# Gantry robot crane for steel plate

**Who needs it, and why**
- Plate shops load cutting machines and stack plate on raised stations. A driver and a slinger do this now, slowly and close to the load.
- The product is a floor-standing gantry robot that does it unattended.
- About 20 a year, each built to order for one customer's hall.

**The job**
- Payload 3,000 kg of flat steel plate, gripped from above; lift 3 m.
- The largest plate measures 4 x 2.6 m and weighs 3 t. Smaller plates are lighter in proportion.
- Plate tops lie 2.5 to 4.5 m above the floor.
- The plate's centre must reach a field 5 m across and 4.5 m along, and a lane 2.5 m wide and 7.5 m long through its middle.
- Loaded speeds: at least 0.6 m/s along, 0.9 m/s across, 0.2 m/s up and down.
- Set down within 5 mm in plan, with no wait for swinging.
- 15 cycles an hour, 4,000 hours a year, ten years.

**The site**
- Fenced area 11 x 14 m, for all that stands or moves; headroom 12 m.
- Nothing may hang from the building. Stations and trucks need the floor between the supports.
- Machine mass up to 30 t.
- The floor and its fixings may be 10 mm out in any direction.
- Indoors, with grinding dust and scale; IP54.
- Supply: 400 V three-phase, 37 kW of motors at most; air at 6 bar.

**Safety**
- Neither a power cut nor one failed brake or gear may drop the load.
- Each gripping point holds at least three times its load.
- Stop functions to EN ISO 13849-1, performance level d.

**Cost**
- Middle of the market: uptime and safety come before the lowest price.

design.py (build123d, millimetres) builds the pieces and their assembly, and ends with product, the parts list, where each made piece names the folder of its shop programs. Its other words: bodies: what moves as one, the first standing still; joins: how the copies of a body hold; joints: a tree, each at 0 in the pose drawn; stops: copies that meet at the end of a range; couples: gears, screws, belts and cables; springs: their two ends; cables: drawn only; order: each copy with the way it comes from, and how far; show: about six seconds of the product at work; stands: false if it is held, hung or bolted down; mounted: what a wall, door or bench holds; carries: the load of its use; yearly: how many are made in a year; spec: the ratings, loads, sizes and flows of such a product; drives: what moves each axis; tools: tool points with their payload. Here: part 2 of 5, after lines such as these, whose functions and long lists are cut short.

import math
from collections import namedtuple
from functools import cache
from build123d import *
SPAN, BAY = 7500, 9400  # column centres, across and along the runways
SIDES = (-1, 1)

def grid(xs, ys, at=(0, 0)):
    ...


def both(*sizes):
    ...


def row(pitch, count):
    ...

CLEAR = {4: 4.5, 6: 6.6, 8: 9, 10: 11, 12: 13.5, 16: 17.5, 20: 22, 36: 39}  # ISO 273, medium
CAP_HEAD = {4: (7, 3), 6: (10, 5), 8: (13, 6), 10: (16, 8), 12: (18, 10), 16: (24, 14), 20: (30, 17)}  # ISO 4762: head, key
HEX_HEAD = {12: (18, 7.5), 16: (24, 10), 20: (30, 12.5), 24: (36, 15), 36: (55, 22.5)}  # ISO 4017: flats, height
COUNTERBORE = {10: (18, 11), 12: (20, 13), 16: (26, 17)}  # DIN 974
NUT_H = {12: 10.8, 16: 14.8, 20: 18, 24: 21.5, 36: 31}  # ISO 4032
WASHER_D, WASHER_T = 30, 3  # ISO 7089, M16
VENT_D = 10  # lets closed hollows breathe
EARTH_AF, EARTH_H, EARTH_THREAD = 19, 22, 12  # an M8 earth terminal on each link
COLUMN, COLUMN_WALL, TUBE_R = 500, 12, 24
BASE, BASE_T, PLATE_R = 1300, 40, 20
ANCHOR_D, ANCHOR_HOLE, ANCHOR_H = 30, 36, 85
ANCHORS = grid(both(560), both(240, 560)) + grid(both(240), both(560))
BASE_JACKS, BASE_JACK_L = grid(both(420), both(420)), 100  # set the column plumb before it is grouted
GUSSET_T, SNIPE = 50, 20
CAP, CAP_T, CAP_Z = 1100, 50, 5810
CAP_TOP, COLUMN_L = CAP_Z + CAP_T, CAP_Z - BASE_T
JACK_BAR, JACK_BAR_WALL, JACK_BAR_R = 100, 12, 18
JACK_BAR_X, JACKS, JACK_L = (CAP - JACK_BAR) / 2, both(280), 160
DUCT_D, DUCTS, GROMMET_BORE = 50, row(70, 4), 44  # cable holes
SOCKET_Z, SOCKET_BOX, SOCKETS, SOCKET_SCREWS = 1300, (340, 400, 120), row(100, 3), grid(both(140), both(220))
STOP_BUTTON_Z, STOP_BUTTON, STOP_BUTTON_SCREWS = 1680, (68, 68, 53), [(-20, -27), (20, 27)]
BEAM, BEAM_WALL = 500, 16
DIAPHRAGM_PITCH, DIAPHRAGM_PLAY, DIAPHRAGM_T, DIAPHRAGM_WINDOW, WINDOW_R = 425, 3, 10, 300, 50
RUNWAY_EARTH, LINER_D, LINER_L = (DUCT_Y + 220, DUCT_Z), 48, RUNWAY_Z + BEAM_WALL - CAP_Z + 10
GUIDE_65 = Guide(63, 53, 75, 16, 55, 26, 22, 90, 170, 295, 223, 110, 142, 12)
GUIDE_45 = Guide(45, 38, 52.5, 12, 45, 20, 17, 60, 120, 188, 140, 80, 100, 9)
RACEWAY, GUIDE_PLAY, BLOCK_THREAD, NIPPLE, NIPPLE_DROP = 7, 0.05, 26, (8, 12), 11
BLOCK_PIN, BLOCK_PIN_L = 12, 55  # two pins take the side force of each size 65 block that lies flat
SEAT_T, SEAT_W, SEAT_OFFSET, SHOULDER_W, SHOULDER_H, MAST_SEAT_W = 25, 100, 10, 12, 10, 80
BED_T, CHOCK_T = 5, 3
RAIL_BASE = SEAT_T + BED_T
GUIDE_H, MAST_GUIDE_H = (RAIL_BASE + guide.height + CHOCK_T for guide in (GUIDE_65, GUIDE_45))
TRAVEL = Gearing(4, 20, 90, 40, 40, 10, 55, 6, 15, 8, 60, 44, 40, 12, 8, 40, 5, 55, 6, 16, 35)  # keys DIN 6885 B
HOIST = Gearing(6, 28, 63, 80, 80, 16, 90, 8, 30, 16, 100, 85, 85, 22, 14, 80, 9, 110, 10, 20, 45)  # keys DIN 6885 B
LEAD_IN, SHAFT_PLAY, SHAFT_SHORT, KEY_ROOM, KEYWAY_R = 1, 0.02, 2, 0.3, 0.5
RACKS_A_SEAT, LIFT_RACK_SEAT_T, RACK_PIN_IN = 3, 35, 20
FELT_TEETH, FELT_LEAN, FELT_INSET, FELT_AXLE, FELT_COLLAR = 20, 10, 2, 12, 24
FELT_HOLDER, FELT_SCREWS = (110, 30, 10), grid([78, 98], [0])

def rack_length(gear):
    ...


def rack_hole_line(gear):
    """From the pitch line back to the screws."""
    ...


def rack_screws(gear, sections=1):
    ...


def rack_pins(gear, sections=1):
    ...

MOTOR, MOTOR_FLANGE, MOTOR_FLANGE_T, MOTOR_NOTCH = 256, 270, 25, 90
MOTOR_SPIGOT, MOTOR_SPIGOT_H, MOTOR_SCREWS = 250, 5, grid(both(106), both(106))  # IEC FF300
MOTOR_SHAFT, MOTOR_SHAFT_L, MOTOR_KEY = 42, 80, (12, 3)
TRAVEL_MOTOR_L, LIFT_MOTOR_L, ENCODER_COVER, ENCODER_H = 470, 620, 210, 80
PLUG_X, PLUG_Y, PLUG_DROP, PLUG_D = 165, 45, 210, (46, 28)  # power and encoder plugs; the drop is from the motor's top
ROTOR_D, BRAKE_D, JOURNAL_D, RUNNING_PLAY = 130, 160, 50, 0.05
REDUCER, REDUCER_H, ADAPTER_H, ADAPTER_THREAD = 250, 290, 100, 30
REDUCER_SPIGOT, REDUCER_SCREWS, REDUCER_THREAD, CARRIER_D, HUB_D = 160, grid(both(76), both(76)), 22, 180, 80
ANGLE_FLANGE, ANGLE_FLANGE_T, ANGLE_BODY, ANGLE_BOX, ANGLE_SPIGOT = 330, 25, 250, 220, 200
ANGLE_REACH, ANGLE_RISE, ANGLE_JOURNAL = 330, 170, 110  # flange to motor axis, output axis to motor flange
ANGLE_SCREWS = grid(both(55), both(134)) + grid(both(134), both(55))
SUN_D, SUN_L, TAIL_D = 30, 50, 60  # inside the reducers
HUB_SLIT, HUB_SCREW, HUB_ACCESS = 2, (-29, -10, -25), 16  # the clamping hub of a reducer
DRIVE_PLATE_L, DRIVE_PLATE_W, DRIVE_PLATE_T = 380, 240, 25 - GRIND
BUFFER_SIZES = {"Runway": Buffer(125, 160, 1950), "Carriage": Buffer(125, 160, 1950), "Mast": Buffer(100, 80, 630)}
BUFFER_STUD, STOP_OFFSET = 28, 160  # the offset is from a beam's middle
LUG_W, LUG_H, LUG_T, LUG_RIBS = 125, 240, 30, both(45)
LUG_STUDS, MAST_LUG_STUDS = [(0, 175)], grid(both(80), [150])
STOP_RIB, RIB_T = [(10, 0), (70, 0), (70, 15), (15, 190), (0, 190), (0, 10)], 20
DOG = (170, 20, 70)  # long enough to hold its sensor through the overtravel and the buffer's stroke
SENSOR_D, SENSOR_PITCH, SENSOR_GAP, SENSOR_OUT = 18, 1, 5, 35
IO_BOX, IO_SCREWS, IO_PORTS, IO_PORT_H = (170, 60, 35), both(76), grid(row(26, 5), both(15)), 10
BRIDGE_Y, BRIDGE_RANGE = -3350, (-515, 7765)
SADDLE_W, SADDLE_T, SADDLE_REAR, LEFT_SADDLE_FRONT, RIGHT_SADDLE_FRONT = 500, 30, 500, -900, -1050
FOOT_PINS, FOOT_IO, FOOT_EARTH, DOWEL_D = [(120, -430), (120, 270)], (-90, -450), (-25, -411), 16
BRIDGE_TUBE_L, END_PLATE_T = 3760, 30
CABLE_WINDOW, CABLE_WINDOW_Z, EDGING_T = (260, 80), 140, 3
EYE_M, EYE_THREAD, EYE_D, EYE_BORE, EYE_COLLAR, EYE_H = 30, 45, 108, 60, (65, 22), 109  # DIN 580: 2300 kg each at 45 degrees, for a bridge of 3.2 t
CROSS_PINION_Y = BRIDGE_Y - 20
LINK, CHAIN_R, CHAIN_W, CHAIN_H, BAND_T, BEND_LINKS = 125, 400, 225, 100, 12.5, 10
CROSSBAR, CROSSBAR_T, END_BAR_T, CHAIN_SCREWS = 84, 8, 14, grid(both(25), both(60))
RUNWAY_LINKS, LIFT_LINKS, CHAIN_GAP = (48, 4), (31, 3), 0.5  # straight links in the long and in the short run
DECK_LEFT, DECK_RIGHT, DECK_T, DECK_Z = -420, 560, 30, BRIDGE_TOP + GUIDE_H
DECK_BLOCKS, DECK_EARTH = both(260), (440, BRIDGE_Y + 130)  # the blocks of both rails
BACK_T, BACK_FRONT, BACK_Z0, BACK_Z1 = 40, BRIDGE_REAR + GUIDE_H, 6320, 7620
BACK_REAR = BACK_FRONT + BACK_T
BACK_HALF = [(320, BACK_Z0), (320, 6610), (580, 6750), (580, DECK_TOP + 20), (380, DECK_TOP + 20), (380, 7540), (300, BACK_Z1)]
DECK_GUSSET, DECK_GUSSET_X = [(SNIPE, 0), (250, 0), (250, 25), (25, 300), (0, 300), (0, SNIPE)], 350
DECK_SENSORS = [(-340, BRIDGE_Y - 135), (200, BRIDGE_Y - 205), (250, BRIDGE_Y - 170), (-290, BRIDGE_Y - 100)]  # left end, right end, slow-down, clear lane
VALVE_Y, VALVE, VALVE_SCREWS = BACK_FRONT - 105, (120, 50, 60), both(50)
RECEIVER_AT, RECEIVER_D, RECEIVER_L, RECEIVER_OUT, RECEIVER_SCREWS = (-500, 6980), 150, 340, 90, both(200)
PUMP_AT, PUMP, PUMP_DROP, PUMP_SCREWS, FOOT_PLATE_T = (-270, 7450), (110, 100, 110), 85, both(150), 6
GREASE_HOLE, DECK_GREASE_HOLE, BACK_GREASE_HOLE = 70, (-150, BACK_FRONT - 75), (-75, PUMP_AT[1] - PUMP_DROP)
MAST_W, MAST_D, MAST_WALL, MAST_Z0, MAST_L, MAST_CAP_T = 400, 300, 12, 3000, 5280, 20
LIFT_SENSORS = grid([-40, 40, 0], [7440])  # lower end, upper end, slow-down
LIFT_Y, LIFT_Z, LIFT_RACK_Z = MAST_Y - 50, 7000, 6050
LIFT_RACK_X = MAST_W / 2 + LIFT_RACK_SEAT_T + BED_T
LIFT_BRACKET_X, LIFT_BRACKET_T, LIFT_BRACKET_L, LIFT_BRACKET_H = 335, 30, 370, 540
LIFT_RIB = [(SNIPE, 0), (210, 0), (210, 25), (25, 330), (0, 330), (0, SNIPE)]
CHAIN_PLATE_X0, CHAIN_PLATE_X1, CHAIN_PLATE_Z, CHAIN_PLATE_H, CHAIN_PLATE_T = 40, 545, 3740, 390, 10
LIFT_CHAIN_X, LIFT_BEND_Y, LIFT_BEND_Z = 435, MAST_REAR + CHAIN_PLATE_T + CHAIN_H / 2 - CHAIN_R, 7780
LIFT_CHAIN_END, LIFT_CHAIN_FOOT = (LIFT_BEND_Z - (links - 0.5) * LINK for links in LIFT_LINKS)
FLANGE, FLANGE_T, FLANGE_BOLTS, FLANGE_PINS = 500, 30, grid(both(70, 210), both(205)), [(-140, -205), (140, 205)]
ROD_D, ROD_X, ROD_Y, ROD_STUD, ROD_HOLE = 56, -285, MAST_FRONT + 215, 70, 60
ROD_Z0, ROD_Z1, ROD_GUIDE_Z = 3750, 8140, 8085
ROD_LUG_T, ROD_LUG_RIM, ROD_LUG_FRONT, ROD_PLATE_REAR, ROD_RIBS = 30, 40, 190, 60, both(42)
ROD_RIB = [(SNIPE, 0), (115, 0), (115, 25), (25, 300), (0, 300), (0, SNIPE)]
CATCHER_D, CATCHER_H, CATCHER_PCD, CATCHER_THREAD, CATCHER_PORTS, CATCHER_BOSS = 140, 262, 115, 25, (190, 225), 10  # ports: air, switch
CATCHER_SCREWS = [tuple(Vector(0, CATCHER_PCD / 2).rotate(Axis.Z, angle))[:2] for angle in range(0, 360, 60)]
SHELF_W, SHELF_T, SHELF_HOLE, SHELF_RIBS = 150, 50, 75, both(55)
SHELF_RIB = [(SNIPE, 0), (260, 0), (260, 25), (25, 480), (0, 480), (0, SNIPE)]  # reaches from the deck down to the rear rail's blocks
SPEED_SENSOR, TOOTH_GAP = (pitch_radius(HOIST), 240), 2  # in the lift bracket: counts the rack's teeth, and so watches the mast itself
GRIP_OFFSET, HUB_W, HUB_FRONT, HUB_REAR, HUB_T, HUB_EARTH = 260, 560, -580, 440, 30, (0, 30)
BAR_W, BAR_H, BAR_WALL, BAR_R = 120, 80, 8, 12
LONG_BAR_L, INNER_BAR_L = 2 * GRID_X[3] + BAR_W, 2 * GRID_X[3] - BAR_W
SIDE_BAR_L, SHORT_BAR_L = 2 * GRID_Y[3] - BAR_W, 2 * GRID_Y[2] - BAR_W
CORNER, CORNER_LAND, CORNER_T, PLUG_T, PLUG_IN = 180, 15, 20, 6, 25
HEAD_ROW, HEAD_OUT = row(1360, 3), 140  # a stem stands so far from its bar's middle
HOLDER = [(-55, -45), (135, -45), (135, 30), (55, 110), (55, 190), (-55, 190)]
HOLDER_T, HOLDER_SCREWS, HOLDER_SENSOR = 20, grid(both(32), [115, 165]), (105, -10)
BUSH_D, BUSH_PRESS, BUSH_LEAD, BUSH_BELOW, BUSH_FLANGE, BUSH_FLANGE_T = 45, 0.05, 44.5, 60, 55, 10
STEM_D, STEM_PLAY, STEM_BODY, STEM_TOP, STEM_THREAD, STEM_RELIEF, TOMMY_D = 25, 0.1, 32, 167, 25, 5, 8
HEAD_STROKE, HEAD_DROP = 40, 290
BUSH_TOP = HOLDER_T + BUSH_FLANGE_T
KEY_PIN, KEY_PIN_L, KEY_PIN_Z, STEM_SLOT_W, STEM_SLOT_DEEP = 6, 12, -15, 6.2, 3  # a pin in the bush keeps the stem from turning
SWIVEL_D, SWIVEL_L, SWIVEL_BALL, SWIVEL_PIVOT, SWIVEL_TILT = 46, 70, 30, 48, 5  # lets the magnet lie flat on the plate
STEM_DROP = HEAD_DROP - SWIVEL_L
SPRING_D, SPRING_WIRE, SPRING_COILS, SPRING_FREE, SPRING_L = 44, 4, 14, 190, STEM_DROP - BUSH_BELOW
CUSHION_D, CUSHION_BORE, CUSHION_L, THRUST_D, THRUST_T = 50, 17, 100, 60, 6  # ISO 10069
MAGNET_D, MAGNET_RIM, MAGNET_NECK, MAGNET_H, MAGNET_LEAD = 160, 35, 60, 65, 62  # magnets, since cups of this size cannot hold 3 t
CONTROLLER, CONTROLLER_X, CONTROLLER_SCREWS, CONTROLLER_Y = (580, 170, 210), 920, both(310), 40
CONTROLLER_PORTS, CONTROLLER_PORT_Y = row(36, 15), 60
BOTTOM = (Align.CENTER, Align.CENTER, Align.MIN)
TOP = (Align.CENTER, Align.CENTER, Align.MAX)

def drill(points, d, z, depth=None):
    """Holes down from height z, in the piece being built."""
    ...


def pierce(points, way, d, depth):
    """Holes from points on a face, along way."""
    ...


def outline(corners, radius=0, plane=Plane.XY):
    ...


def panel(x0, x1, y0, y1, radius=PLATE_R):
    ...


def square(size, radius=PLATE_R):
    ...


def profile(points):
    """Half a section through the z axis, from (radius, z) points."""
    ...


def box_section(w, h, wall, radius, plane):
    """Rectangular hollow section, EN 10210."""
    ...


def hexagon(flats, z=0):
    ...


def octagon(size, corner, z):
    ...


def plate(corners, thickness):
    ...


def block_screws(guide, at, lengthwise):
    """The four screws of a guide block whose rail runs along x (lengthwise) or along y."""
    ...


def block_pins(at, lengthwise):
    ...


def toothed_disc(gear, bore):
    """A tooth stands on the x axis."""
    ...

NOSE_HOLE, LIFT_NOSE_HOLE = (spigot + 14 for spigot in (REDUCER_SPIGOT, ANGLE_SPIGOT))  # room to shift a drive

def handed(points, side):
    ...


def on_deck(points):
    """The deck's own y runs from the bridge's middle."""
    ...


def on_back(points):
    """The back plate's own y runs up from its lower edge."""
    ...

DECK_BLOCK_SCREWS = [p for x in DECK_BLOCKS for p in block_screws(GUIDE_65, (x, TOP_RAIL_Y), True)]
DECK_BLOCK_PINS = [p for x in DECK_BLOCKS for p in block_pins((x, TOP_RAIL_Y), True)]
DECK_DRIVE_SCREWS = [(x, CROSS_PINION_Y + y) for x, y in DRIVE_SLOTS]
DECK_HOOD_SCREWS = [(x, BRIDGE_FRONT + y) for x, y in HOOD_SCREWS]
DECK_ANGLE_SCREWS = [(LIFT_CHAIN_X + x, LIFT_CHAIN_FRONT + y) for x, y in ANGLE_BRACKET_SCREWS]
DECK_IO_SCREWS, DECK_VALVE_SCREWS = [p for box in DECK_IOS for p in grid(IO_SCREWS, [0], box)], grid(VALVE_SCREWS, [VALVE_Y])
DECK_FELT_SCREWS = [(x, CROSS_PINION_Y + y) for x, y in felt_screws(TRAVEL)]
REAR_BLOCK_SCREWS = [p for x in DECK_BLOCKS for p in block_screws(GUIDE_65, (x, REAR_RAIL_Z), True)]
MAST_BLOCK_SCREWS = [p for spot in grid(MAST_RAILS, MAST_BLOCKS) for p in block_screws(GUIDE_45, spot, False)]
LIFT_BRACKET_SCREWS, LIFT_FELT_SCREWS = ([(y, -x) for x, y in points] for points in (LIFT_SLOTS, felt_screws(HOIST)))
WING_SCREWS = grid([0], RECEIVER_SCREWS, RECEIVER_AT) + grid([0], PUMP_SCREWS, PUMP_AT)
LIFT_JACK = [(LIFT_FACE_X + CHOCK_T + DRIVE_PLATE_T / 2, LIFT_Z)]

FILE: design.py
@cache
def make_carriage_deck():
    with BuildPart() as deck:
        extrude(panel(DECK_LEFT, DECK_RIGHT, -BEAM / 2, BACK_FRONT - BRIDGE_Y, 0), DECK_T)
        fillet(deck.edges().filter_by(Axis.Z).group_by(Axis.Y)[0], PLATE_R)
        drill(on_deck([(0, CROSS_PINION_Y)]), NOSE_HOLE, DECK_T)
        drill(on_deck(DECK_BLOCK_SCREWS), CLEAR[GUIDE_65.screw], DECK_T)
        drill(on_deck(DECK_BLOCK_PINS), BLOCK_PIN, DECK_T)
        drill(on_deck(DECK_DRIVE_SCREWS), 16, DECK_T)
        drill(on_deck([DECK_GREASE_HOLE]), GREASE_HOLE, DECK_T)
        drill(on_deck([DECK_EARTH, *DECK_FELT_SCREWS]), 8, DECK_T)
        drill(on_deck(DECK_HOOD_SCREWS + DECK_ANGLE_SCREWS), 10, DECK_T)
        drill(on_deck(DECK_IO_SCREWS + DECK_VALVE_SCREWS), 6, DECK_T)
        drill(on_deck(DECK_SENSORS), SENSOR_D, DECK_T)
    return deck.part


@cache
def make_carriage_back():
    with BuildPart() as back:
        extrude(outline(on_back(BACK_HALF + handed(BACK_HALF[::-1], -1)), PLATE_R), BACK_T)
        drill(on_back(REAR_BLOCK_SCREWS), CLEAR[GUIDE_65.screw], BACK_T)
        drill(on_back(MAST_BLOCK_SCREWS), CLEAR[GUIDE_45.screw], BACK_T)
        drill(on_back([BACK_GREASE_HOLE]), GREASE_HOLE, BACK_T)
        drill(on_back(LIFT_SENSORS), SENSOR_D, BACK_T)
        drill(on_back(WING_SCREWS), 8, BACK_T)
        drill(on_back(LIFT_JACK), 16, BACK_T)
    return back.part


@cache
def make_deck_gusset():
    return plate(DECK_GUSSET, RIB_T)


@cache
def make_lift_bracket():
    """Its origin is the pinion's axis; x runs away from the back plate."""
    root = BACK_REAR - LIFT_Y
    with BuildPart() as bracket:
        extrude(panel(root, root + LIFT_BRACKET_L, -LIFT_BRACKET_H / 2, LIFT_BRACKET_H / 2, 0), LIFT_BRACKET_T)
        fillet(bracket.edges().filter_by(Axis.Z).group_by(Axis.X)[-1], PLATE_R)
        drill([(0, 0)], LIFT_NOSE_HOLE, LIFT_BRACKET_T)
        drill(LIFT_BRACKET_SCREWS, 16, LIFT_BRACKET_T)
        drill(LIFT_FELT_SCREWS, 8, LIFT_BRACKET_T)
        drill([SPEED_SENSOR], SENSOR_D, LIFT_BRACKET_T)
    return bracket.part


@cache
def make_lift_bracket_rib():
    return plate(LIFT_RIB, RIB_T)


@cache
def make_catcher_shelf():
    """Its origin is on the rod's axis."""
    with BuildPart() as shelf:
        extrude(panel(-SHELF_W / 2, SHELF_W / 2, BACK_REAR - ROD_Y, SHELF_W / 2, 0), SHELF_T)
        fillet(shelf.edges().filter_by(Axis.Z).group_by(Axis.Y)[-1], PLATE_R)
        drill([(0, 0)], SHELF_HOLE, SHELF_T)
        drill(CATCHER_SCREWS, CLEAR[12], SHELF_T)
    return shelf.part


@cache
def make_shelf_rib():
    return plate(SHELF_RIB, RIB_T)


# ---------------------------------------------------------------- mast
@cache
def make_mast():
    with BuildPart() as mast:
        extrude(box_section(MAST_W, MAST_D, MAST_WALL, TUBE_R, Plane.XY), MAST_L)
    return mast.part


@cache
def make_mast_cap():
    with BuildPart() as cap:
        extrude(panel(-MAST_W / 2, MAST_W / 2, -MAST_D / 2, MAST_D / 2, TUBE_R), MAST_CAP_T)
    return cap.part


@cache
def make_mast_flange():
    with BuildPart() as flange:
        extrude(square(FLANGE), FLANGE_T)
        drill([(0, 0)], DUCT_D, FLANGE_T)
        drill(FLANGE_BOLTS, CLEAR[20], FLANGE_T)
        drill(FLANGE_PINS, DOWEL_D, FLANGE_T)
    return flange.part


def rod_plate(front, rim, hole):
    """Stands out from the mast's left wall; its origin is on the rod's axis."""
    with BuildPart() as part:
        extrude(panel(-rim, -ROD_X - MAST_W / 2, -front, ROD_PLATE_REAR, 0), ROD_LUG_T)
        fillet(part.edges().filter_by(Axis.Z).group_by(Axis.X)[0], PLATE_R)
        drill([(0, 0)], hole, ROD_LUG_T)
    return part.part


@cache
def make_rod_lug():
    return rod_plate(ROD_LUG_FRONT, ROD_LUG_RIM, CLEAR[36])


@cache
def make_rod_guide():
    return rod_plate(ROD_PLATE_REAR, ROD_PLATE_REAR, ROD_HOLE)


@cache
def make_rod_lug_rib():
    return plate(ROD_RIB, RIB_T)


CHAIN_PLATE_SCREWS = [(LIFT_CHAIN_X + x, LIFT_CHAIN_END - CHAIN_PLATE_Z + z) for z, x in CHAIN_SCREWS]


@cache
def make_chain_plate():
    with BuildPart() as part:
        extrude(panel(CHAIN_PLATE_X0, CHAIN_PLATE_X1, 0, CHAIN_PLATE_H), CHAIN_PLATE_T)
        drill(CHAIN_PLATE_SCREWS, CLEAR[8], CHAIN_PLATE_T)
    return part.part


# ---------------------------------------------------------------- gripper; a bar lies along x, and its heads hang on the -y side
HUB_BOLTS, HUB_PINS = ([(x, y - GRIP_OFFSET) for x, y in points] for points in (FLANGE_BOLTS, FLANGE_PINS))
LONG_BAR_M8 = grid(CONTROLLER_SCREWS, [0], (CONTROLLER_X, 0))
INNER_BAR_VENT = [(0, 0, -BAR_H / 2)]


def holder_holes(heads):
    return [(head + x, y - HEAD_OUT) for head in heads for x, y in HOLDER_SCREWS]


def gripper_bar(length, screws=()):
    with BuildPart() as bar:
        extrude(box_section(BAR_W, BAR_H, BAR_WALL, BAR_R, Plane.YZ), length / 2, both=True)
        if screws:
            drill(screws, 8, BAR_H / 2, BAR_WALL)
    return bar.part


@cache
def make_long_bar():
    return gripper_bar(LONG_BAR_L, holder_holes(HEAD_ROW) + LONG_BAR_M8)


@cache
def make_side_bar():
    return gripper_bar(SIDE_BAR_L, holder_holes([0]))


@cache
def make_short_bar():
    """Each can take a head."""
    return gripper_bar(SHORT_BAR_L, holder_holes([0]))


@cache
def make_inner_bar():
    with BuildPart() as bar:
        add(gripper_bar(INNER_BAR_L))
        pierce(INNER_BAR_VENT, (0, 0, 1), VENT_D, BAR_WALL)
    return bar.part


@cache
def make_window_corner():
    with BuildPart() as corner:
        with BuildSketch():
            with BuildLine():
                Polyline((CORNER_LAND, CORNER), (0, CORNER), (0, CORNER_LAND), (CORNER_LAND, 0), (CORNER, 0), (CORNER, CORNER_LAND))
                RadiusArc((CORNER, CORNER_LAND), (CORNER_LAND, CORNER), CORNER - CORNER_LAND)
            make_face()
        extrude(amount=CORNER_T)
    return corner.part


@cache
def make_hub_plate():
    with BuildPart() as hub:
        extrude(panel(-HUB_W / 2, HUB_W / 2, HUB_FRONT, HUB_REAR), HUB_T)
        drill(HUB_BOLTS, 20, HUB_T)
        drill(HUB_PINS, DOWEL_D, HUB_T)
        drill([HUB_EARTH], 8, HUB_T)
    return hub.part


@cache
def make_head_holder():
    with BuildPart() as holder:
        extrude(outline(HOLDER, PLATE_R), HOLDER_T)
        drill([(0, 0)], BUSH_D, HOLDER_T)
        drill(HOLDER_SCREWS, CLEAR[8], HOLDER_T)
        drill([HOLDER_SENSOR], SENSOR_D, HOLDER_T)
    return holder.part


@cache
def make_guide_bush():
    """Bush, stem and holder share their origin: on the stem's axis, in the holder's underside."""
    bore, lead, seat_r = STEM_D / 2, BUSH_LEAD / 2, (BUSH_D + BUSH_PRESS) / 2
    with BuildPart() as bush:
        revolve(profile([(bore, -BUSH_BELOW), (lead, -BUSH_BELOW), (lead, -LEAD_IN), (seat_r, 0), (seat_r, HOLDER_T), (BUSH_FLANGE / 2, HOLDER_T), (BUSH_FLANGE / 2, BUSH_TOP), (bore, BUSH_TOP)]))
        chamfer(bush.edges().filter_by(GeomType.CIRCLE).group_by(Axis.Z)[0], LEAD_IN / 2)
        pierce([(lead, 0, KEY_PIN_Z)], (-1, 0, 0), KEY_PIN, lead)
    return bush.part


STEM_SHOULDER, TOMMY_Z, STEM_SLOT_END = -BUSH_BELOW - HEAD_STROKE, -STEM_DROP + 30, KEY_PIN_Z - HEAD_STROKE - 3
STEM_NECK, SPINDLE_D = 16.4, 16  # the M20 thread's relief, DIN 76; the spindle ends in M16


@cache
def make_head_stem():
    low, slide, body = -STEM_DROP - STEM_THREAD, (STEM_D - STEM_PLAY) / 2, STEM_BODY / 2
    lower_end = [(0, low), (10 - 2 * LEAD_IN, low), (10, low + 2 * LEAD_IN), (10, -STEM_DROP - STEM_RELIEF), (STEM_NECK / 2, -STEM_DROP - STEM_RELIEF), (STEM_NECK / 2, -STEM_DROP)]
    shank = [(body, -STEM_DROP), (body, STEM_SHOULDER), (slide, STEM_SHOULDER), (slide, BUSH_TOP - LEAD_IN), (slide - LEAD_IN, BUSH_TOP)]
    upper_end = [(SPINDLE_D / 2, BUSH_TOP), (SPINDLE_D / 2, STEM_TOP - 2 * LEAD_IN), (SPINDLE_D / 2 - 2 * LEAD_IN, STEM_TOP), (0, STEM_TOP)]
    with BuildPart() as stem:
        revolve(profile(lower_end + shank + upper_end))
        pierce([(body, 0, TOMMY_Z)], (-1, 0, 0), TOMMY_D, STEM_BODY)
        with BuildSketch(Plane.YZ.offset(slide)):
            SlotCenterPoint((0, BUSH_TOP), (0, STEM_SLOT_END), STEM_SLOT_W)
        extrude(amount=-STEM_SLOT_DEEP, mode=Mode.SUBTRACT)
    return stem.part


@cache
def make_head_spring():
    with BuildPart() as spring:
        Cylinder(SPRING_D / 2, SPRING_L, align=BOTTOM)
        drill([(0, 0)], SPRING_D - 2 * SPRING_WIRE, SPRING_L)
    return spring.part


# ---------------------------------------------------------------- bought: guides
def rail_section(guide, play=0):
    """Two raceways a side, at 45 degrees."""
    w, h = guide.w / 2 + play, guide.h
    half = [(w, 0), (w, 0.3 * h + play), (w - RACEWAY, 0.3 * h + RACEWAY + play), (w - RACEWAY, 0.85 * h - RACEWAY - play), (w, 0.85 * h - play), (w, h - 2 + play), (w - 2, h + play)]
    return outline(half + handed(half[::-1], -1), plane=Plane.YZ)


@cache
def make_rail(guide, holes):
    with BuildPart() as rail:
        extrude(rail_section(guide), holes * guide.pitch / 2, both=True)
        with Locations(*[(x, 0, guide.h) for x in row(guide.pitch, holes)]):
            CounterBoreHole(guide.screw / 2 + 1, guide.sink_d / 2, guide.sink)
    return rail.part


@cache
def make_block(guide):
    """A flanged roller block with end caps, and a grease nipple at +x."""
    waist, flange = 0.36 * guide.block_w, guide.block_w / 2
    half = [(waist, guide.gap), (flange, guide.gap + flange - waist), (flange, guide.height - 1), (flange - 1, guide.height)]
    with BuildPart() as block:
        extrude(outline(half + handed(half[::-1], -1), plane=Plane.YZ), guide.steel_l / 2, both=True)
        with Locations((0, 0, guide.gap + 1)):
            Box(guide.block_l, 2 * waist - 2, guide.height - guide.gap - 3, align=BOTTOM)
        with Locations(Plane((guide.block_l / 2, 0, guide.height - NIPPLE_DROP), z_dir=(1, 0, 0))):
            Cylinder(NIPPLE[0] / 2, NIPPLE[1], align=BOTTOM)
        extrude(rail_section(guide, GUIDE_PLAY), guide.block_l, both=True, mode=Mode.SUBTRACT)
        drill(block_screws(guide, (0, 0), True), guide.screw, guide.height, BLOCK_THREAD)
        if guide is GUIDE_65:  # the block's pilot holes are reamed together with the plate on it
            drill(block_pins((0, 0), True), BLOCK_PIN, guide.height, BLOCK_THREAD)
    return block.part


@cache
def make_safety_catcher():
    """Drawn released, with its air port and its switch at -x."""
    with BuildPart() as catcher:
        Cylinder(CATCHER_D / 2, CATCHER_H, align=BOTTOM)
        drill([(0, 0)], ROD_D + 0.5, CATCHER_H)
        chamfer(catcher.edges().filter_by(GeomType.CIRCLE), 2 * LEAD_IN)
        with Locations(*[Plane((-CATCHER_D / 2, 0, z), z_dir=(-1, 0, 0)) for z in CATCHER_PORTS]):
            Cylinder(CATCHER_BOSS, 2 * CATCHER_BOSS)
        pierce([(x, y, 0) for x, y in CATCHER_SCREWS], (0, 0, 1), 12, CATCHER_THREAD)
    return catcher.part


@cache
def make_catcher_rod():
    with BuildPart() as rod:
        Cylinder(ROD_D / 2, ROD_Z1 - ROD_Z0, align=BOTTOM)
        chamfer(rod.edges().sort_by(Axis.Z)[-1], 4 * LEAD_IN)
        revolve(shank(36, ROD_STUD))
    return rod.part


# ---------------------------------------------------------------- bought: motors and reducers, each with its mounting face on z = 0
def rotor_profile(length, play):
    """Shaft, magnet core, brake disc and encoder disc; with play, the room for them."""
    journal, core_top, brake, encoder = JOURNAL_D / 2 + bool(play) * RUNNING_PLAY, length - ENCODER_H - 110, length - ENCODER_H - 50, length - ENCODER_H / 2
    steps = [(ROTOR_D / 2, 60, core_top), (BRAKE_D / 2, brake, brake + 14), (40, encoder, encoder + 6)]
    points = [(0, -MOTOR_SPIGOT_H), (journal, -MOTOR_SPIGOT_H)]
    for r, z0, z1 in steps:
        points += [(journal, z0 - play), (r + play, z0 - play), (r + play, z1 + play), (journal, z1 + play)]
    return profile(points[:-1] + [(0, points[-1][1])])


@cache
def make_motor_case(length):
    body_top = length - ENCODER_H
    with BuildPart() as case:
        extrude(octagon(MOTOR_FLANGE, 12, 0), MOTOR_FLANGE_T)
        Cylinder(MOTOR_SPIGOT / 2 - SHAFT_PLAY, MOTOR_SPIGOT_H, align=TOP)
        with BuildSketch(Plane.XY.offset(MOTOR_FLANGE_T)) as frame:
            Rectangle(MOTOR, 2 * MOTOR_NOTCH)
            Rectangle(2 * MOTOR_NOTCH, MOTOR)
            fillet(frame.vertices(), 8)
        extrude(amount=body_top - MOTOR_FLANGE_T)
        extrude(octagon(ENCODER_COVER, 30, body_top), ENCODER_H)
        chamfer(case.edges().group_by(Axis.Z)[-1], 8)
        for z in (90, body_top - 100):  # seams of the end shield and the brake housing
            with Locations((0, 0, z)):
                with PolarLocations(MOTOR / 2, 4):
                    Box(4, MOTOR, 3, mode=Mode.SUBTRACT)
        for side, d in zip(SIDES, PLUG_D):  # angled sockets with their plugs, mouths toward the flange
            with Locations((PLUG_X, side * PLUG_Y, length - PLUG_DROP)):
                Cylinder(d / 2, 90, align=BOTTOM)
            with Locations(((PLUG_X + MOTOR / 2) / 2, side * PLUG_Y, length - PLUG_DROP + 75)):
                Box(PLUG_X - MOTOR / 2 + d + 4, d + 4, d + 4)
        revolve(rotor_profile(length, 1), mode=Mode.SUBTRACT)
        drill(MOTOR_SCREWS, CLEAR[16], MOTOR_FLANGE_T, MOTOR_FLANGE_T)
    return case.part


def keyed_shaft(play=0):
    with BuildSketch() as section:
        Circle(MOTOR_SHAFT / 2 + play)
        Rectangle(MOTOR_SHAFT / 2 + MOTOR_KEY[1] + play, MOTOR_KEY[0] + 2 * play, align=(Align.MIN, Align.CENTER))
    return section.sketch


@cache
def make_motor_rotor(length):
    with BuildPart() as rotor:
        revolve(rotor_profile(length, 0))
        extrude(keyed_shaft(), -MOTOR_SHAFT_L)
    return rotor.part


def hub_profile(length, play):
    """A reducer's input below the motor flange: keyed hub, collar and the blank of its sun or bevel pinion."""
    hub, top, collar = HUB_D / 2 + bool(play) * RUNNING_PLAY, -8 * (not play), -MOTOR_SHAFT_L - 5
    return profile([(0, top), (hub, top), (hub, collar + 15 + play), (hub + 8 + play, collar + 15 + play), (hub + 8 + play, collar - play), (SUN_D / 2 + play, collar - play), (SUN_D / 2 + play, -length - play), (0, -length - play)])


@cache
def make_reducer_input(length):
    with BuildPart() as hub:
        revolve(hub_profile(length, 0))
        extrude(keyed_shaft(), -MOTOR_SHAFT_L - 1, mode=Mode.SUBTRACT)
        with Locations((-HUB_D / 2, 0)):
            Box(HUB_D, HUB_SLIT, 50, align=TOP, mode=Mode.SUBTRACT)
        pierce([HUB_SCREW], (0, -1, 0), CAP_HEAD[8][0] + 1, HUB_D)
        pierce([HUB_SCREW], (0, 1, 0), CLEAR[8], -HUB_SCREW[1])
        pierce([HUB_SCREW], (0, 1, 0), 8, HUB_D)
    return hub.part


RACK_DEPTH = {TRAVEL: GUIDE_H - RAIL_BASE - TRAVEL.face, HOIST: LIFT_BRACKET_X - LIFT_RACK_X - HOIST.face}  # under the plate that carries the drive
DRIVE_RISE = CHOCK_T + DRIVE_PLATE_T  # of a reducer's mounting face over that plate
TRAVEL_REACH = DRIVE_RISE + SADDLE_T + RACK_DEPTH[TRAVEL] - (TRAVEL.pinion_w - TRAVEL.face) / 2  # mounting face to pinion
LIFT_REACH = DRIVE_RISE + LIFT_BRACKET_T + RACK_DEPTH[HOIST] - (HOIST.pinion_w - HOIST.face) / 2
TRAVEL_NOSE, LIFT_NOSE, CARRIER_Z = DRIVE_PLATE_T + SADDLE_T, DRIVE_PLATE_T + LIFT_BRACKET_T, (50, 140)
TRAVEL_INPUT_L, LIFT_INPUT_L = REDUCER_H - CARRIER_Z[1] + SUN_L, ANGLE_RISE - TAIL_D / 2 - 1


def output_profile(journal_d, reach, tail, play):
    """Output journal and planet carrier; an angle reducer's also has a tail to the bevel stage."""
    journal, low, high = journal_d / 2 + bool(play) * RUNNING_PLAY, CARRIER_Z[0] - play, CARRIER_Z[1] + play
    top = [(TAIL_D / 2 + play, high), (TAIL_D / 2 + play, tail + play), (0, tail + play)] if tail else [(0, high)]
    return profile([(0, -reach), (journal, -reach), (journal, low), (CARRIER_D / 2 + play, low), (CARRIER_D / 2 + play, high), *top])


def reducer_output(gear, journal_d, reach, tail):
    end = -reach - gear.pinion_w + SHAFT_SHORT
    with BuildPart() as shaft:
        revolve(output_profile(journal_d, reach, tail, 0))
        with Locations((0, 0, -reach)):
            Cylinder((gear.shaft - SHAFT_PLAY) / 2, -reach - end, align=TOP)
        chamfer(shaft.edges().sort_by(Axis.Z)[0], LEAD_IN)
        if not tail:
            drill([(0, 0)], SUN_D + 1, CARRIER_Z[1], SUN_L + 1)
        with Locations(*[(x, 0, end - SHAFT_SHORT) for x in both(gear.shaft / 2)]):
            Box(2 * gear.key_deep, gear.key_w, gear.key_l, align=BOTTOM, mode=Mode.SUBTRACT)
        pierce([(0, 0, end)], (0, 0, 1), gear.end_screw, gear.end_screw_l)  # centre hole DIN 332 DS
    return shaft.part


@cache
def make_reducer_output():
    return reducer_output(TRAVEL, TRAVEL.washer, TRAVEL_REACH, 0)


@cache
def make_angle_output():
    return reducer_output(HOIST, ANGLE_JOURNAL, LIFT_REACH, ANGLE_REACH + 40)


def motor_adapter(height):
    """The block that takes a motor, its face on z = 0."""
    with BuildPart() as adapter:
        extrude(octagon(MOTOR_FLANGE, 12, 0), -height)
        drill([(0, 0)], MOTOR_SPIGOT, 0, MOTOR_SPIGOT_H + 1)
        drill(MOTOR_SCREWS, 16, 0, ADAPTER_THREAD)
        pierce([HUB_SCREW], (0, -1, 0), HUB_ACCESS, MOTOR_FLANGE)
    return adapter.part


@cache
def make_reducer_case():
    with BuildPart() as case:
        extrude(octagon(REDUCER, 30, 0), REDUCER_H - ADAPTER_H)
        Cylinder(REDUCER_SPIGOT / 2 - SHAFT_PLAY, TRAVEL_NOSE, align=TOP)
        chamfer(case.edges().sort_by(Axis.Z)[0], LEAD_IN)
        with Locations((0, 0, REDUCER_H)):
            add(motor_adapter(ADAPTER_H))
        revolve(output_profile(TRAVEL.washer, TRAVEL_REACH, 0, 2), mode=Mode.SUBTRACT)
        revolve(hub_profile(TRAVEL_INPUT_L, 2).moved(Pos(0, 0, REDUCER_H)), mode=Mode.SUBTRACT)
        pierce([(x, y, 0) for x, y in REDUCER_SCREWS], (0, 0, 1), 12, REDUCER_THREAD)
    return case.part


ANGLE_INPUT = Plane((-ANGLE_RISE, 0, ANGLE_REACH), x_dir=(0, 0, -1), z_dir=(-1, 0, 0)).location  # where an angle reducer takes its motor

@cache
def make_angle_case():
    with BuildPart() as case:
        Cylinder(ANGLE_FLANGE / 2, ANGLE_FLANGE_T, align=BOTTOM)
        Cylinder(ANGLE_SPIGOT / 2 - SHAFT_PLAY, LIFT_NOSE, align=TOP)
        chamfer(case.edges().sort_by(Axis.Z)[0], LEAD_IN)
        Cylinder(ANGLE_BODY / 2, ANGLE_REACH - ANGLE_BOX / 2, align=BOTTOM)
        extrude(octagon(ANGLE_BOX, 15, ANGLE_REACH - ANGLE_BOX / 2), ANGLE_BOX)
        with Locations(ANGLE_INPUT):
            add(motor_adapter(ANGLE_RISE - ANGLE_BOX / 2))
        revolve(output_profile(ANGLE_JOURNAL, LIFT_REACH, ANGLE_REACH + 40, 2), mode=Mode.SUBTRACT)
        revolve(hub_profile(LIFT_INPUT_L + 4, 2).moved(ANGLE_INPUT), Axis((0, 0, ANGLE_REACH), (1, 0, 0)), mode=Mode.SUBTRACT)
        drill(ANGLE_SCREWS, CLEAR[16], ANGLE_FLANGE_T, ANGLE_FLANGE_T)
    return case.part


@cache
def make_access_plug():
    with BuildPart() as plug:
        revolve(profile([(0, -10), (HUB_ACCESS / 2 - 1, -10), (HUB_ACCESS / 2, -8), (HUB_ACCESS / 2, 0), (10, 0), (10, 2), (0, 2)]))
    return plug.part


@cache
def make_key(gear):
    with BuildPart() as key:
        Box(gear.key_h, gear.key_w, gear.key_l, align=(Align.MIN, Align.CENTER, Align.MIN))
        chamfer(key.edges().filter_by(Axis.Z), KEYWAY_R)
    return key.part


@cache
def make_felt_holder(gear):
    """Hangs under z = 0; grease enters at +y and reaches the wheel through the axle."""
    length, width, thickness = FELT_HOLDER
    top, bottom, axle, collar = -RACK_DEPTH[gear] - FELT_INSET + 0.2, FELT_INSET - RACK_DEPTH[gear] - gear.face - 0.2, FELT_AXLE / 2 - RUNNING_PLAY, FELT_COLLAR / 2
    with BuildPart() as holder:
        extrude(panel(-width / 2, length, -width / 2, width / 2, 5), -thickness)
        revolve(profile([(0, 0), (collar, 0), (collar, top), (axle, top), (axle, bottom), (collar, bottom), (collar, bottom - 3), (0, bottom - 3)]))
        drill(FELT_SCREWS, CLEAR[8], 0)
    return holder.part


@cache
def make_felt_wheel(gear):
    with BuildPart() as wheel:
        extrude(toothed_disc(gear._replace(teeth=FELT_TEETH), FELT_AXLE), gear.face - 2 * FELT_INSET)
    return wheel.part


# ---------------------------------------------------------------- bought: chains, magnets, boxes and fittings
def chain_ends(links):
    """The screws of the long and of the short run's end link, as (along, across)."""
    return [[((count - 0.5) * LINK + x, z) for x, z in CHAIN_SCREWS] for count in links]


@cache
def energy_chain(links):
    """Its bend lies about the z axis; the long run goes along +x at -y, the short run at +y."""
    long, short = links
    pivots = [Vector(k * LINK, -CHAIN_R) for k in range(long, 0, -1)]
    pivots += [Vector(0, -CHAIN_R).rotate(Axis.Z, -180 * k / BEND_LINKS) for k in range(BEND_LINKS)]
    pivots += [Vector(k * LINK, CHAIN_R) for k in range(short + 1)]
    spots = [Location((a + b) / 2, math.degrees(math.atan2((b - a).Y, (b - a).X))) for a, b in zip(pivots, pivots[1:])]
    with BuildPart() as chain:
        for layer in (0, 1):  # inner and outer side plates take turns
            inside = CHAIN_W / 2 - (2 - layer) * BAND_T
            with BuildSketch(Plane.XY.offset(inside), Plane.XY.offset(-inside - BAND_T)):
                with Locations(*spots[layer::2]):
                    SlotCenterToCenter(LINK, CHAIN_H)
            extrude(amount=BAND_T)
        with BuildSketch():
            with Locations(*spots[1:-1]):
                with GridLocations(0, CHAIN_H - CROSSBAR_T - 2, 1, 2):
                    Rectangle(CROSSBAR, CROSSBAR_T)
            with Locations(spots[0], spots[-1]):
                with GridLocations(0, CHAIN_H - END_BAR_T, 1, 2):
                    Rectangle(CROSSBAR, END_BAR_T)
        extrude(amount=CHAIN_W / 2 - BAND_T, both=True)
        for side, screws in zip(SIDES, chain_ends(links)):
            pierce([(x, side * CHAIN_R - CHAIN_H / 2, z) for x, z in screws], (0, 1, 0), 8, CHAIN_H)
    return chain.part


# A chain stands as two rigid parts, each on the body that its end link is screwed to: the long run, and the loop that travels along it
def chain_part(links, keep, gap):
    with BuildPart() as part:
        add(energy_chain(links))
        split(bisect_by=Plane((0, CHAIN_H / 2 - CHAIN_R + gap, 0), z_dir=(0, 1, 0)), keep=keep)
    return part.part


@cache
def make_chain_run(links):
    return chain_part(links, Keep.BOTTOM, CHAIN_GAP)


@cache
def make_chain_loop(links):
    return chain_part(links, Keep.TOP, 2 * CHAIN_GAP)


@cache
def make_magnet():
    """Its origin is in the neck's face; its two poles have the same area."""
    r, rim, core, shell = MAGNET_D / 2, MAGNET_RIM - MAGNET_H, 50, 62.5
    poles = [(0, -MAGNET_H), (core, -MAGNET_H), (core, 2 - MAGNET_H), (shell, 2 - MAGNET_H), (shell, -MAGNET_H), (r, -MAGNET_H)]
    with BuildPart() as magnet:
        revolve(profile(poles + [(r, rim), (MAGNET_NECK / 2, -8), (MAGNET_NECK / 2, 0), (0, 0)]))
        with Locations((-MAGNET_LEAD, 0, rim)):
            Cylinder(8, -rim, align=BOTTOM)
        drill([(0, 0)], 20, 0, STEM_THREAD + 5)
    return magnet.part


SWIVEL_LIP, SWIVEL_PEG, SWIVEL_NECK, SWIVEL_COLLAR, SWIVEL_AF = 8, (5, 38), 18, 40, 36


@cache
def make_swivel_socket():
    """Socket and ball share their origin, the ball's centre."""
    with BuildPart() as socket:
        with Locations((0, 0, -SWIVEL_LIP)):
            Cylinder(SWIVEL_D / 2, SWIVEL_LIP + SWIVEL_PIVOT, align=BOTTOM)
        Sphere(SWIVEL_BALL / 2 + RUNNING_PLAY, mode=Mode.SUBTRACT)
        Box(SWIVEL_PEG[1] + 2, SWIVEL_PEG[0] + 0.8, 2 * SWIVEL_PEG[0], mode=Mode.SUBTRACT)
        with Locations(*[(0, y, SWIVEL_PIVOT / 2) for y in both(SWIVEL_AF)]):  # spanner flats
            Box(SWIVEL_D, SWIVEL_AF, 16, mode=Mode.SUBTRACT)
        drill([(0, 0)], 20, SWIVEL_PIVOT, STEM_THREAD + 5)
    return socket.part


@cache
def make_swivel_ball():
    """Its peg keeps it from twisting, and its collar meets the socket at full tilt."""
    tilt, face = math.radians(SWIVEL_TILT), SWIVEL_PIVOT - SWIVEL_L
    collar = -(SWIVEL_LIP + SWIVEL_COLLAR / 2 * math.sin(tilt)) / math.cos(tilt)
    with BuildPart() as ball:
        Sphere(SWIVEL_BALL / 2, rotation=(0, 0, 90))
        Cylinder(SWIVEL_PEG[0] / 2, SWIVEL_PEG[1], rotation=(0, 90, 0))
        Cylinder(SWIVEL_NECK / 2, -face, align=TOP)
        with BuildSketch(Plane.XY.offset(face)):
            Circle(SWIVEL_COLLAR / 2)
            Rectangle(SWIVEL_COLLAR, SWIVEL_AF, rotation=45, mode=Mode.INTERSECT)
        extrude(amount=collar - face)
        revolve(shank(20, STEM_THREAD).moved(Pos(0, 0, face)))
    return ball.part


def ring(d, bore, height):
    with BuildPart() as part:
        Cylinder(d / 2, height, align=BOTTOM)
        drill([(0, 0)], bore, height)
    return part.part


@cache
def make_load_spring():
    return ring(CUSHION_D, CUSHION_BORE, CUSHION_L)


@cache
def make_thrust_washer():
    return ring(THRUST_D, SPINDLE_D + 0.5, THRUST_T)


@cache
def make_magnet_controller():
    length, width, height = CONTROLLER
    with BuildPart() as controller:
        with Locations((0, CONTROLLER_Y)):
            Box(length, width, height - 30, align=BOTTOM)
            with Locations((0, 0, height - 30)):
                Box(length + 8, width + 8, 30, align=BOTTOM)
        fillet(controller.edges().filter_by(Axis.Z), 8)
        Box(2 * CONTROLLER_SCREWS[1] + 30, 60, FOOT_PLATE_T, align=BOTTOM)
        with Locations(*[(x, CONTROLLER_Y + CONTROLLER_PORT_Y) for x in CONTROLLER_PORTS]):
            Cylinder(10, IO_PORT_H, align=TOP)
        drill(grid(CONTROLLER_SCREWS, [0]), CLEAR[8], FOOT_PLATE_T)
    return controller.part


@cache
def make_bar_plug():
    with BuildPart() as plug:
        extrude(panel(-BAR_W / 2, BAR_W / 2, -BAR_H / 2, BAR_H / 2, BAR_R), PLUG_T)
        extrude(box_section(BAR_W - 2 * BAR_WALL, BAR_H - 2 * BAR_WALL, 3, BAR_R - BAR_WALL, Plane.XY), -PLUG_IN)
    return plug.part


@cache
def make_buffer(size):
    with BuildPart() as buffer:
        Cylinder(size.d / 2, size.length, align=BOTTOM)
        fillet(buffer.edges().sort_by(Axis.Z)[-1], 10)
        Cylinder(8, BUFFER_STUD, align=TOP)
    return buffer.part


# How far each kind of sensor reaches below its lock nut
SENSOR_REACH = {"Limit": GUIDE_H + DECK_T - DOG[2] - SENSOR_GAP, "Lift": MAST_GUIDE_H + BACK_T - DOG[2] - SENSOR_GAP, "Speed": LIFT_BRACKET_T + RACK_DEPTH[HOIST] - TOOTH_GAP, "Plate": 50}


@cache
def make_sensor(reach):
    """M18 barrel with its lock nut on z = 0 and an M12 plug at its tail."""
    with BuildPart() as sensor:
        revolve(profile([(0, -reach), (SENSOR_D / 2, -reach), (SENSOR_D / 2, 15), (7, 15), (7, SENSOR_OUT), (0, SENSOR_OUT)]))
        extrude(hexagon(24), 4)
    return sensor.part


@cache
def make_io_box():
    with BuildPart() as box:
        Box(*IO_BOX, align=BOTTOM)
        fillet(box.edges().filter_by(Axis.Z), 8)
        with Locations(*[(x, y, IO_BOX[2]) for x, y in IO_PORTS]):
            Cylinder(7.5, IO_PORT_H, align=BOTTOM)
        drill(grid(IO_SCREWS, [0]), CLEAR[6], IO_BOX[2])
    return box.part


@cache
def make_clamp_valve():
    length, width, height = VALVE
    with BuildPart() as valve:
        Box(length, width, FOOT_PLATE_T, align=BOTTOM)
        Box(length - 45, width, height, align=BOTTOM)
        chamfer(valve.edges().group_by(Axis.Z)[-1], 3)
        drill(grid(VALVE_SCREWS, [0]), CLEAR[6], FOOT_PLATE_T)
    return valve.part


@cache
def make_air_receiver():
    """Lies along y, on a foot plate."""
    with BuildPart() as receiver:
        with Locations(Plane((0, 0, RECEIVER_OUT), z_dir=(0, 1, 0))):
            Cylinder(RECEIVER_D / 2, RECEIVER_L)
            fillet(receiver.edges().filter_by(GeomType.CIRCLE), 45)
            Cylinder(22, RECEIVER_L + 20)
        Box(60, 2 * RECEIVER_SCREWS[1] + 30, FOOT_PLATE_T, align=BOTTOM)
        with GridLocations(0, RECEIVER_L / 2, 1, 2):
            Box(50, 20, RECEIVER_OUT - RECEIVER_D / 2 + 10, align=BOTTOM)
        drill(grid([0], RECEIVER_SCREWS), CLEAR[8], FOOT_PLATE_T)
    return receiver.part


@cache
def make_grease_pump():
    """Pump and distributor below, reservoir above, along y."""
    with BuildPart() as pump:
        Box(60, 2 * PUMP_SCREWS[1] + 30, FOOT_PLATE_T, align=BOTTOM)
        with Locations((0, -PUMP_DROP, 0)):
            Box(*PUMP, align=BOTTOM)
        with Locations(Plane((0, PUMP[1] / 2 - PUMP_DROP, PUMP[2] / 2 + 4), z_dir=(0, 1, 0))):
            Cylinder(PUMP[0] / 2 - 10, 2 * PUMP_DROP, align=BOTTOM)
        drill(grid([0], PUMP_SCREWS), CLEAR[8], FOOT_PLATE_T)
    return pump.part


SOCKET_WALL, GLAND_D, GLAND_L, GLAND_Z = 3, 20, 20, 16


def add_gland(y):
    """A cable gland on the wall at y of the box being built."""
    with Locations(Plane((0, y, GLAND_Z), z_dir=(0, y, 0))):
        Cylinder(GLAND_D / 2, GLAND_L, align=BOTTOM)


@cache
def make_connector_box():
    """Open toward the column; three heavy-duty sockets at -y take the cabinet's cables."""
    w, h, deep = SOCKET_BOX
    with BuildPart() as box:
        extrude(panel(-w / 2, w / 2, -h / 2, h / 2, 10), deep)
        Box(w, 2 * SOCKET_SCREWS[-1][1] + 30, SOCKET_WALL, align=BOTTOM)
        with Locations(*[(x, -h / 2 - 15, deep / 2 + 10) for x in SOCKETS]):
            Box(45, 30, 80)
        add_gland(h / 2)
        Box(w - 2 * SOCKET_WALL - 6, h - 2 * SOCKET_WALL - 6, deep - SOCKET_WALL, align=BOTTOM, mode=Mode.SUBTRACT)
        drill(SOCKET_SCREWS, CLEAR[8], SOCKET_WALL)
    return box.part


@cache
def make_stop_button_box():
    with BuildPart() as box:
        Box(*STOP_BUTTON, align=BOTTOM)
        fillet(box.edges().filter_by(Axis.Z), 5)
        add_gland(-STOP_BUTTON[1] / 2)
        drill(STOP_BUTTON_SCREWS, CLEAR[4], STOP_BUTTON[2])
    return box.part


# Drawn released and fixed to its box; the stroke of 4 lies inside the unit
@cache
def make_stop_button_head():
    with BuildPart() as head:
        revolve(profile([(0, 0), (15, 0), (15, 11), (9, 11), (9, 20), (20, 20), (20, 39), (0, 39)]))
        fillet(head.edges().sort_by(Axis.Z)[-1], 9)
    return head.part


@cache
def make_grommet(wall):
    bore, seat_r, lip = GROMMET_BORE / 2, DUCT_D / 2, DUCT_D / 2 + 3
    with BuildPart() as grommet:
        revolve(profile([(bore, 3), (lip, 3), (lip, 0), (seat_r, 0), (seat_r, -wall), (lip - 2, -wall), (seat_r - 1, -wall - 3), (bore, -wall - 3)]))
    return grommet.part


@cache
def make_duct_liner():
    """Hangs by its collar in the runway's floor, down through the pad and the cap plate."""
    bore, tube, collar = GROMMET_BORE / 2, LINER_D / 2, DUCT_D / 2 + 5
    with BuildPart() as liner:
        revolve(profile([(bore, 5), (collar, 5), (collar, 0), (tube, 0), (tube, -LINER_L), (bore, -LINER_L)]))
    return liner.part


@cache
def make_window_edging():
    length, width = CABLE_WINDOW
    with BuildPart() as edging:
        for z, height, lip in ((-EDGING_T, EDGING_T, 2), (0, END_PLATE_T, 0), (END_PLATE_T, EDGING_T, 2 * EDGING_T)):
            with BuildSketch(Plane.XY.offset(z)):
                SlotOverall(length + lip, width + lip)
                SlotOverall(length - 2 * EDGING_T, width - 2 * EDGING_T, mode=Mode.SUBTRACT)
            extrude(amount=height)
    return edging.part


@cache
def make_earth_terminal():
    with BuildPart() as terminal:
        revolve(shank(8, EARTH_THREAD))
        extrude(hexagon(EARTH_AF), EARTH_H)
    return terminal.part


# ---------------------------------------------------------------- bought: fasteners
def shank(d, length):
    return profile([(0, -length), (d / 2 - 0.6, -length), (d / 2, 0.6 - length), (d / 2, 0), (0, 0)])


@cache
def make_cap_screw(d, length):
    head, key = CAP_HEAD[d]
    with BuildPart() as screw:
        revolve(shank(d, length))
        Cylinder(head / 2, d, align=BOTTOM)
        extrude(hexagon(key, d), -0.55 * d, mode=Mode.SUBTRACT)
    return screw.part


@cache
def make_hex_bolt(d, length):
    flats, height = HEX_HEAD[d]
    with BuildPart() as bolt:
        revolve(shank(d, length))
        extrude(hexagon(flats), height)
    return bolt.part


@cache
def make_washer():
    return ring(WASHER_D, 17, WASHER_T)


@cache
def make_nut(d):
    with BuildPart() as nut:
        extrude(hexagon(HEX_HEAD[d][0]), NUT_H[d])
        drill([(0, 0)], d, NUT_H[d])
    return nut.part


@cache
def make_lock_nut():
    with BuildPart() as nut:
        extrude(hexagon(24), 14.8)
        Cylinder(11.3, 19.6, align=BOTTOM)
        drill([(0, 0)], 16, 19.6)
    return nut.part


@cache
def make_dowel(d, length):
    with BuildPart() as dowel:
        Cylinder(d / 2, length, align=BOTTOM)
        chamfer(dowel.edges().filter_by(GeomType.CIRCLE), d / 10)
    return dowel.part


@cache
def make_anchor():
    """Stud, washer and nut of a bonded anchor, above the floor."""
    with BuildPart() as anchor:
        Cylinder(ANCHOR_D / 2, ANCHOR_H, align=BOTTOM)
        with Locations((0, 0, BASE_T)):
            Cylinder(28, 4, align=BOTTOM)
        extrude(hexagon(46, BASE_T + 4), 25)
    return anchor.part


@cache
def make_eye_bolt():
    """Its ring lies along x, in the plane of the slings."""
    with BuildPart() as eye:
        revolve(shank(EYE_M, EYE_THREAD))
        Cylinder(EYE_COLLAR[0] / 2, EYE_COLLAR[1], align=BOTTOM)
        with Locations(Plane((0, 0, EYE_H - EYE_D / 2), z_dir=(0, 1, 0))):
            Torus((EYE_D + EYE_BORE) / 4, (EYE_D - EYE_BORE) / 4)
    return eye.part


# ---------------------------------------------------------------- layout, in the order of assembly
PLACES, BODIES, JOINS = {}, {"frame": []}, []
UP, DOWN, LEFT, RIGHT, FRONT, REAR = (0, 0, 1), (0, 0, -1), (-1, 0, 0), (1, 0, 0), (0, -1, 0), (0, 1, 0)


def at(origin, x=RIGHT, z=UP):
    return Plane(origin, x_dir=x, z_dir=z).location


def spot(place, x=0, y=0, z=0):
    return (place * Pos(x, y, z)).position


def way(place, direction):
    return tuple(round(v, 6) for v in spot(place, *direction) - place.position)


def pattern(place, points, z=0, turn=Rot()):
    return [place * Pos(x, y, z) * turn for x, y in points]


def copies(body, piece, places):
    """Places copies of a piece on a body, and gives their names."""
    had = PLACES.setdefault(piece, [])
    names = [f"{piece}-{len(had) + k + 1}" for k in range(len(places))]
    had += places
    BODIES.setdefault(body, []).extend(names)
    return names


def join(names, others, how="weld"):
    JOINS.extend([name, other, how] for name in names for other in others)


class Stage:
    """Steps of assembly: of the whole robot, or of a group that is built aside."""

    def __init__(self, name, body):
        self.name, self.body, self.steps = name, body, []

    def put(self, names, start=UP, travel=300, path=None):
        self.steps.append({"put": names, "path": path} if path else {"put": names, "from": list(start), "travel": travel})
        return names

    def fit(self, piece, places, start=UP, travel=300, weld=(), body=None, path=None):
        names = self.put(copies(body or self.body, piece, places), start, travel, path)
        join(names, weld)
        return names

    def screw(self, piece, places, body=None, travel=160):
        """Screws and pins come in along their own axis."""
        return self.fit(piece, places, way(places[0], UP), travel, body=body)

    def pour(self, piece, places, on):
        names = copies(self.body, piece, places)
        self.steps.append({"put": names, "in_place": "poured"})
        join(names, on, "glue")

    def take(self, group, start=UP, travel=1000, path=None):
        self.steps.append({"group": group.name, "steps": group.steps})
        self.put(["@" + group.name], start, travel, path)


robot = Stage("robot", "frame")
OVER = Rot(180, 0, 0)
DUCT_COLUMN = at((SPAN / 2, BAY / 2 + COLUMN / 2, 0), LEFT, REAR)  # on the rear face of the rear right column


def stand_column(side, end):
    here = Pos(side * SPAN / 2, end * BAY / 2)
    column = Stage(f"column {'left' if side < 0 else 'right'} {'front' if end < 0 else 'rear'}", "frame")
    base = column.fit("Base plate", [here])
    tube = column.fit("Cable column" if side == end == 1 else "Column", [here * Pos(0, 0, BASE_T)], weld=base)
    cap = column.fit("Cap plate", [here * Pos(0, 0, CAP_Z)], weld=tube)
    for face in (here * Rot(0, 0, angle) for angle in (0, 90, 180, 270)):
        column.fit("Foot gusset", [face * at((COLUMN / 2, GUSSET_T / 2, BASE_T), z=FRONT)], way(face, RIGHT), 500, base + tube)
        column.fit("Head gusset", [face * at((COLUMN / 2, -GUSSET_T / 2, CAP_Z), z=REAR)], way(face, RIGHT), 500, cap + tube)
    column.fit("Jack bar", [here * at((s * JACK_BAR_X, 0, CAP_TOP + JACK_BAR / 2), (0, s, 0), (s, 0, 0)) for s in SIDES], weld=cap)
    for jack in pattern(here, BASE_JACKS):
        column.screw("Base nut", [jack * Pos(0, 0, BASE_T)])
        column.screw("Base screw", [jack * Pos(0, 0, BASE_JACK_L)])
    robot.take(column)
    for corner_x, corner_y in grid(SIDES, SIDES):
        anchors = [(x, y) for x, y in ANCHORS if x * corner_x > 0 and y * corner_y > 0]
        robot.fit("Anchor", pattern(here, anchors), path=[[0, 0, 200], [corner_x * BASE, corner_y * BASE, 0]])


def weld_beam(beam, here, pieces, length):
    """Two tubes along here's x, with their diaphragms; one more lies under the butt weld."""
    across = at((-DIAPHRAGM_T / 2, 0, DIAPHRAGM_PLAY), REAR, RIGHT)
    stations = range(DIAPHRAGM_PITCH, int(length - DIAPHRAGM_PITCH / 2), DIAPHRAGM_PITCH)
    tubes = []
    for end, piece in zip(SIDES, pieces):
        half = Stage(f"{beam.name} tube {len(tubes) + 1}", beam.body)
        tubes += half.fit(piece, [here * Pos(end * length / 2)])
        for mouth in SIDES:
            places = [here * Pos(end * x) * across for x in stations if mouth * (x - length / 2) > 0]
            half.fit("Diaphragm", places, way(here, (mouth * end, 0, 0)), length / 2 + 100, tubes[-1:])
        if end < 0:
            half.fit("Diaphragm", [here * across], way(here, RIGHT), 100, tubes)
        beam.take(half, way(here, (end, 0, 0)), 300)
    join(tubes[:1], tubes[1:])
    return tubes


def under(halves, here, place, length):
    """Those of two halves, butted at here, that a piece of this length lies on."""
    middle = (here.inverse() * place).position.X
    return [half for end, half in zip(SIDES, halves) if end * middle + length / 2 > 100]


def weld_rail_seats(beam, kind, tubes, here, line, length):
    """Two seats with their shoulders; line lies on the beam, under the rail's middle, with +y toward the shoulder."""
    seats = []
    for x in row(length, 2):
        seats += beam.fit(f"{kind} rail seat", [line * Pos(x)], way(line, UP), weld=under(tubes, here, line * Pos(x), length) + seats)
        beam.fit(f"{kind} shoulder", [line * Pos(x) * shoulder_place(GUIDE_65)], way(line, UP), weld=seats[-1:])
    return seats


def shoulder_place(guide):
    return Pos(0, (guide.w + SHOULDER_W) / 2 + BED_T, SEAT_T)


def lay_rail(stage, kind, guide, holes, place, seats):
    """place lies on the beam, under the rail's middle."""
    stage.pour(f"{kind} rail bed", [place * Pos(0, 0, SEAT_T)], seats)
    stage.fit(f"{kind} rail", [place * Pos(0, 0, RAIL_BASE)], way(place, UP))
    stage.screw(f"Size {65 if guide is GUIDE_65 else 45} rail screw", pattern(place, grid(row(guide.pitch, holes), [0]), RAIL_BASE + guide.h - guide.sink))


def rack_seat_places(gear, line, sections, depth):
    """line lies on the pitch line, in the racks' underside, with +y toward the pinion."""
    return pattern(line, grid(row(RACKS_A_SEAT * rack_length(gear), sections // RACKS_A_SEAT), [-rack_hole_line(gear)]), -depth)


def weld_rack_seats(beam, tubes, here, line, sections):
    length = RACKS_A_SEAT * rack_length(TRAVEL)
    return [beam.fit("Travel rack seat", [place], weld=under(tubes, here, place, length))[0] for place in rack_seat_places(TRAVEL, line, sections, RAIL_BASE)]


def lay_racks(stage, kind, gear, line, seats):
    racks, sections = [], RACKS_A_SEAT * len(seats)
    for flat, place in zip(seats, rack_seat_places(gear, line, sections, BED_T)):
        stage.pour(f"{kind} rack bed", [place], [flat])
    for k, x in enumerate(row(rack_length(gear), sections)):
        holes = line * Pos(x, -rack_hole_line(gear))
        racks += stage.fit(f"{kind} rack", [line * Pos(x)], way(line, UP))
        stage.screw(f"{kind} rack screw", pattern(holes, grid(rack_screws(gear), [0]), gear.face - COUNTERBORE[gear.screw][1]))
        # The seat's pin holes are reamed through the rack, once it is aligned
        join(stage.screw(f"{kind} rack pin", pattern(holes, grid(rack_pins(gear), [0]), -BED_T - RACK_PIN_IN)), [seats[k // RACKS_A_SEAT]], "press")
    return racks


def weld_stop(stage, tube, face, kind):
    """face lies on the beam where the strike plate stops, with +z toward that plate and +y off the beam. Gives the buffers' places."""
    piece, studs = ("Mast stop lug", MAST_LUG_STUDS) if kind == "Mast" else ("Stop lug", LUG_STUDS)
    back = -BUFFER_SIZES[kind].length - LUG_T
    lug = stage.fit(piece, [face * Pos(0, 0, back)], way(face, REAR), weld=[tube])
    stage.fit("Stop rib", [face * at((x - RIB_T / 2, 0, back), DOWN, RIGHT) for x in LUG_RIBS], way(face, REAR), weld=[tube, *lug])
    return pattern(face, studs, back + LUG_T)
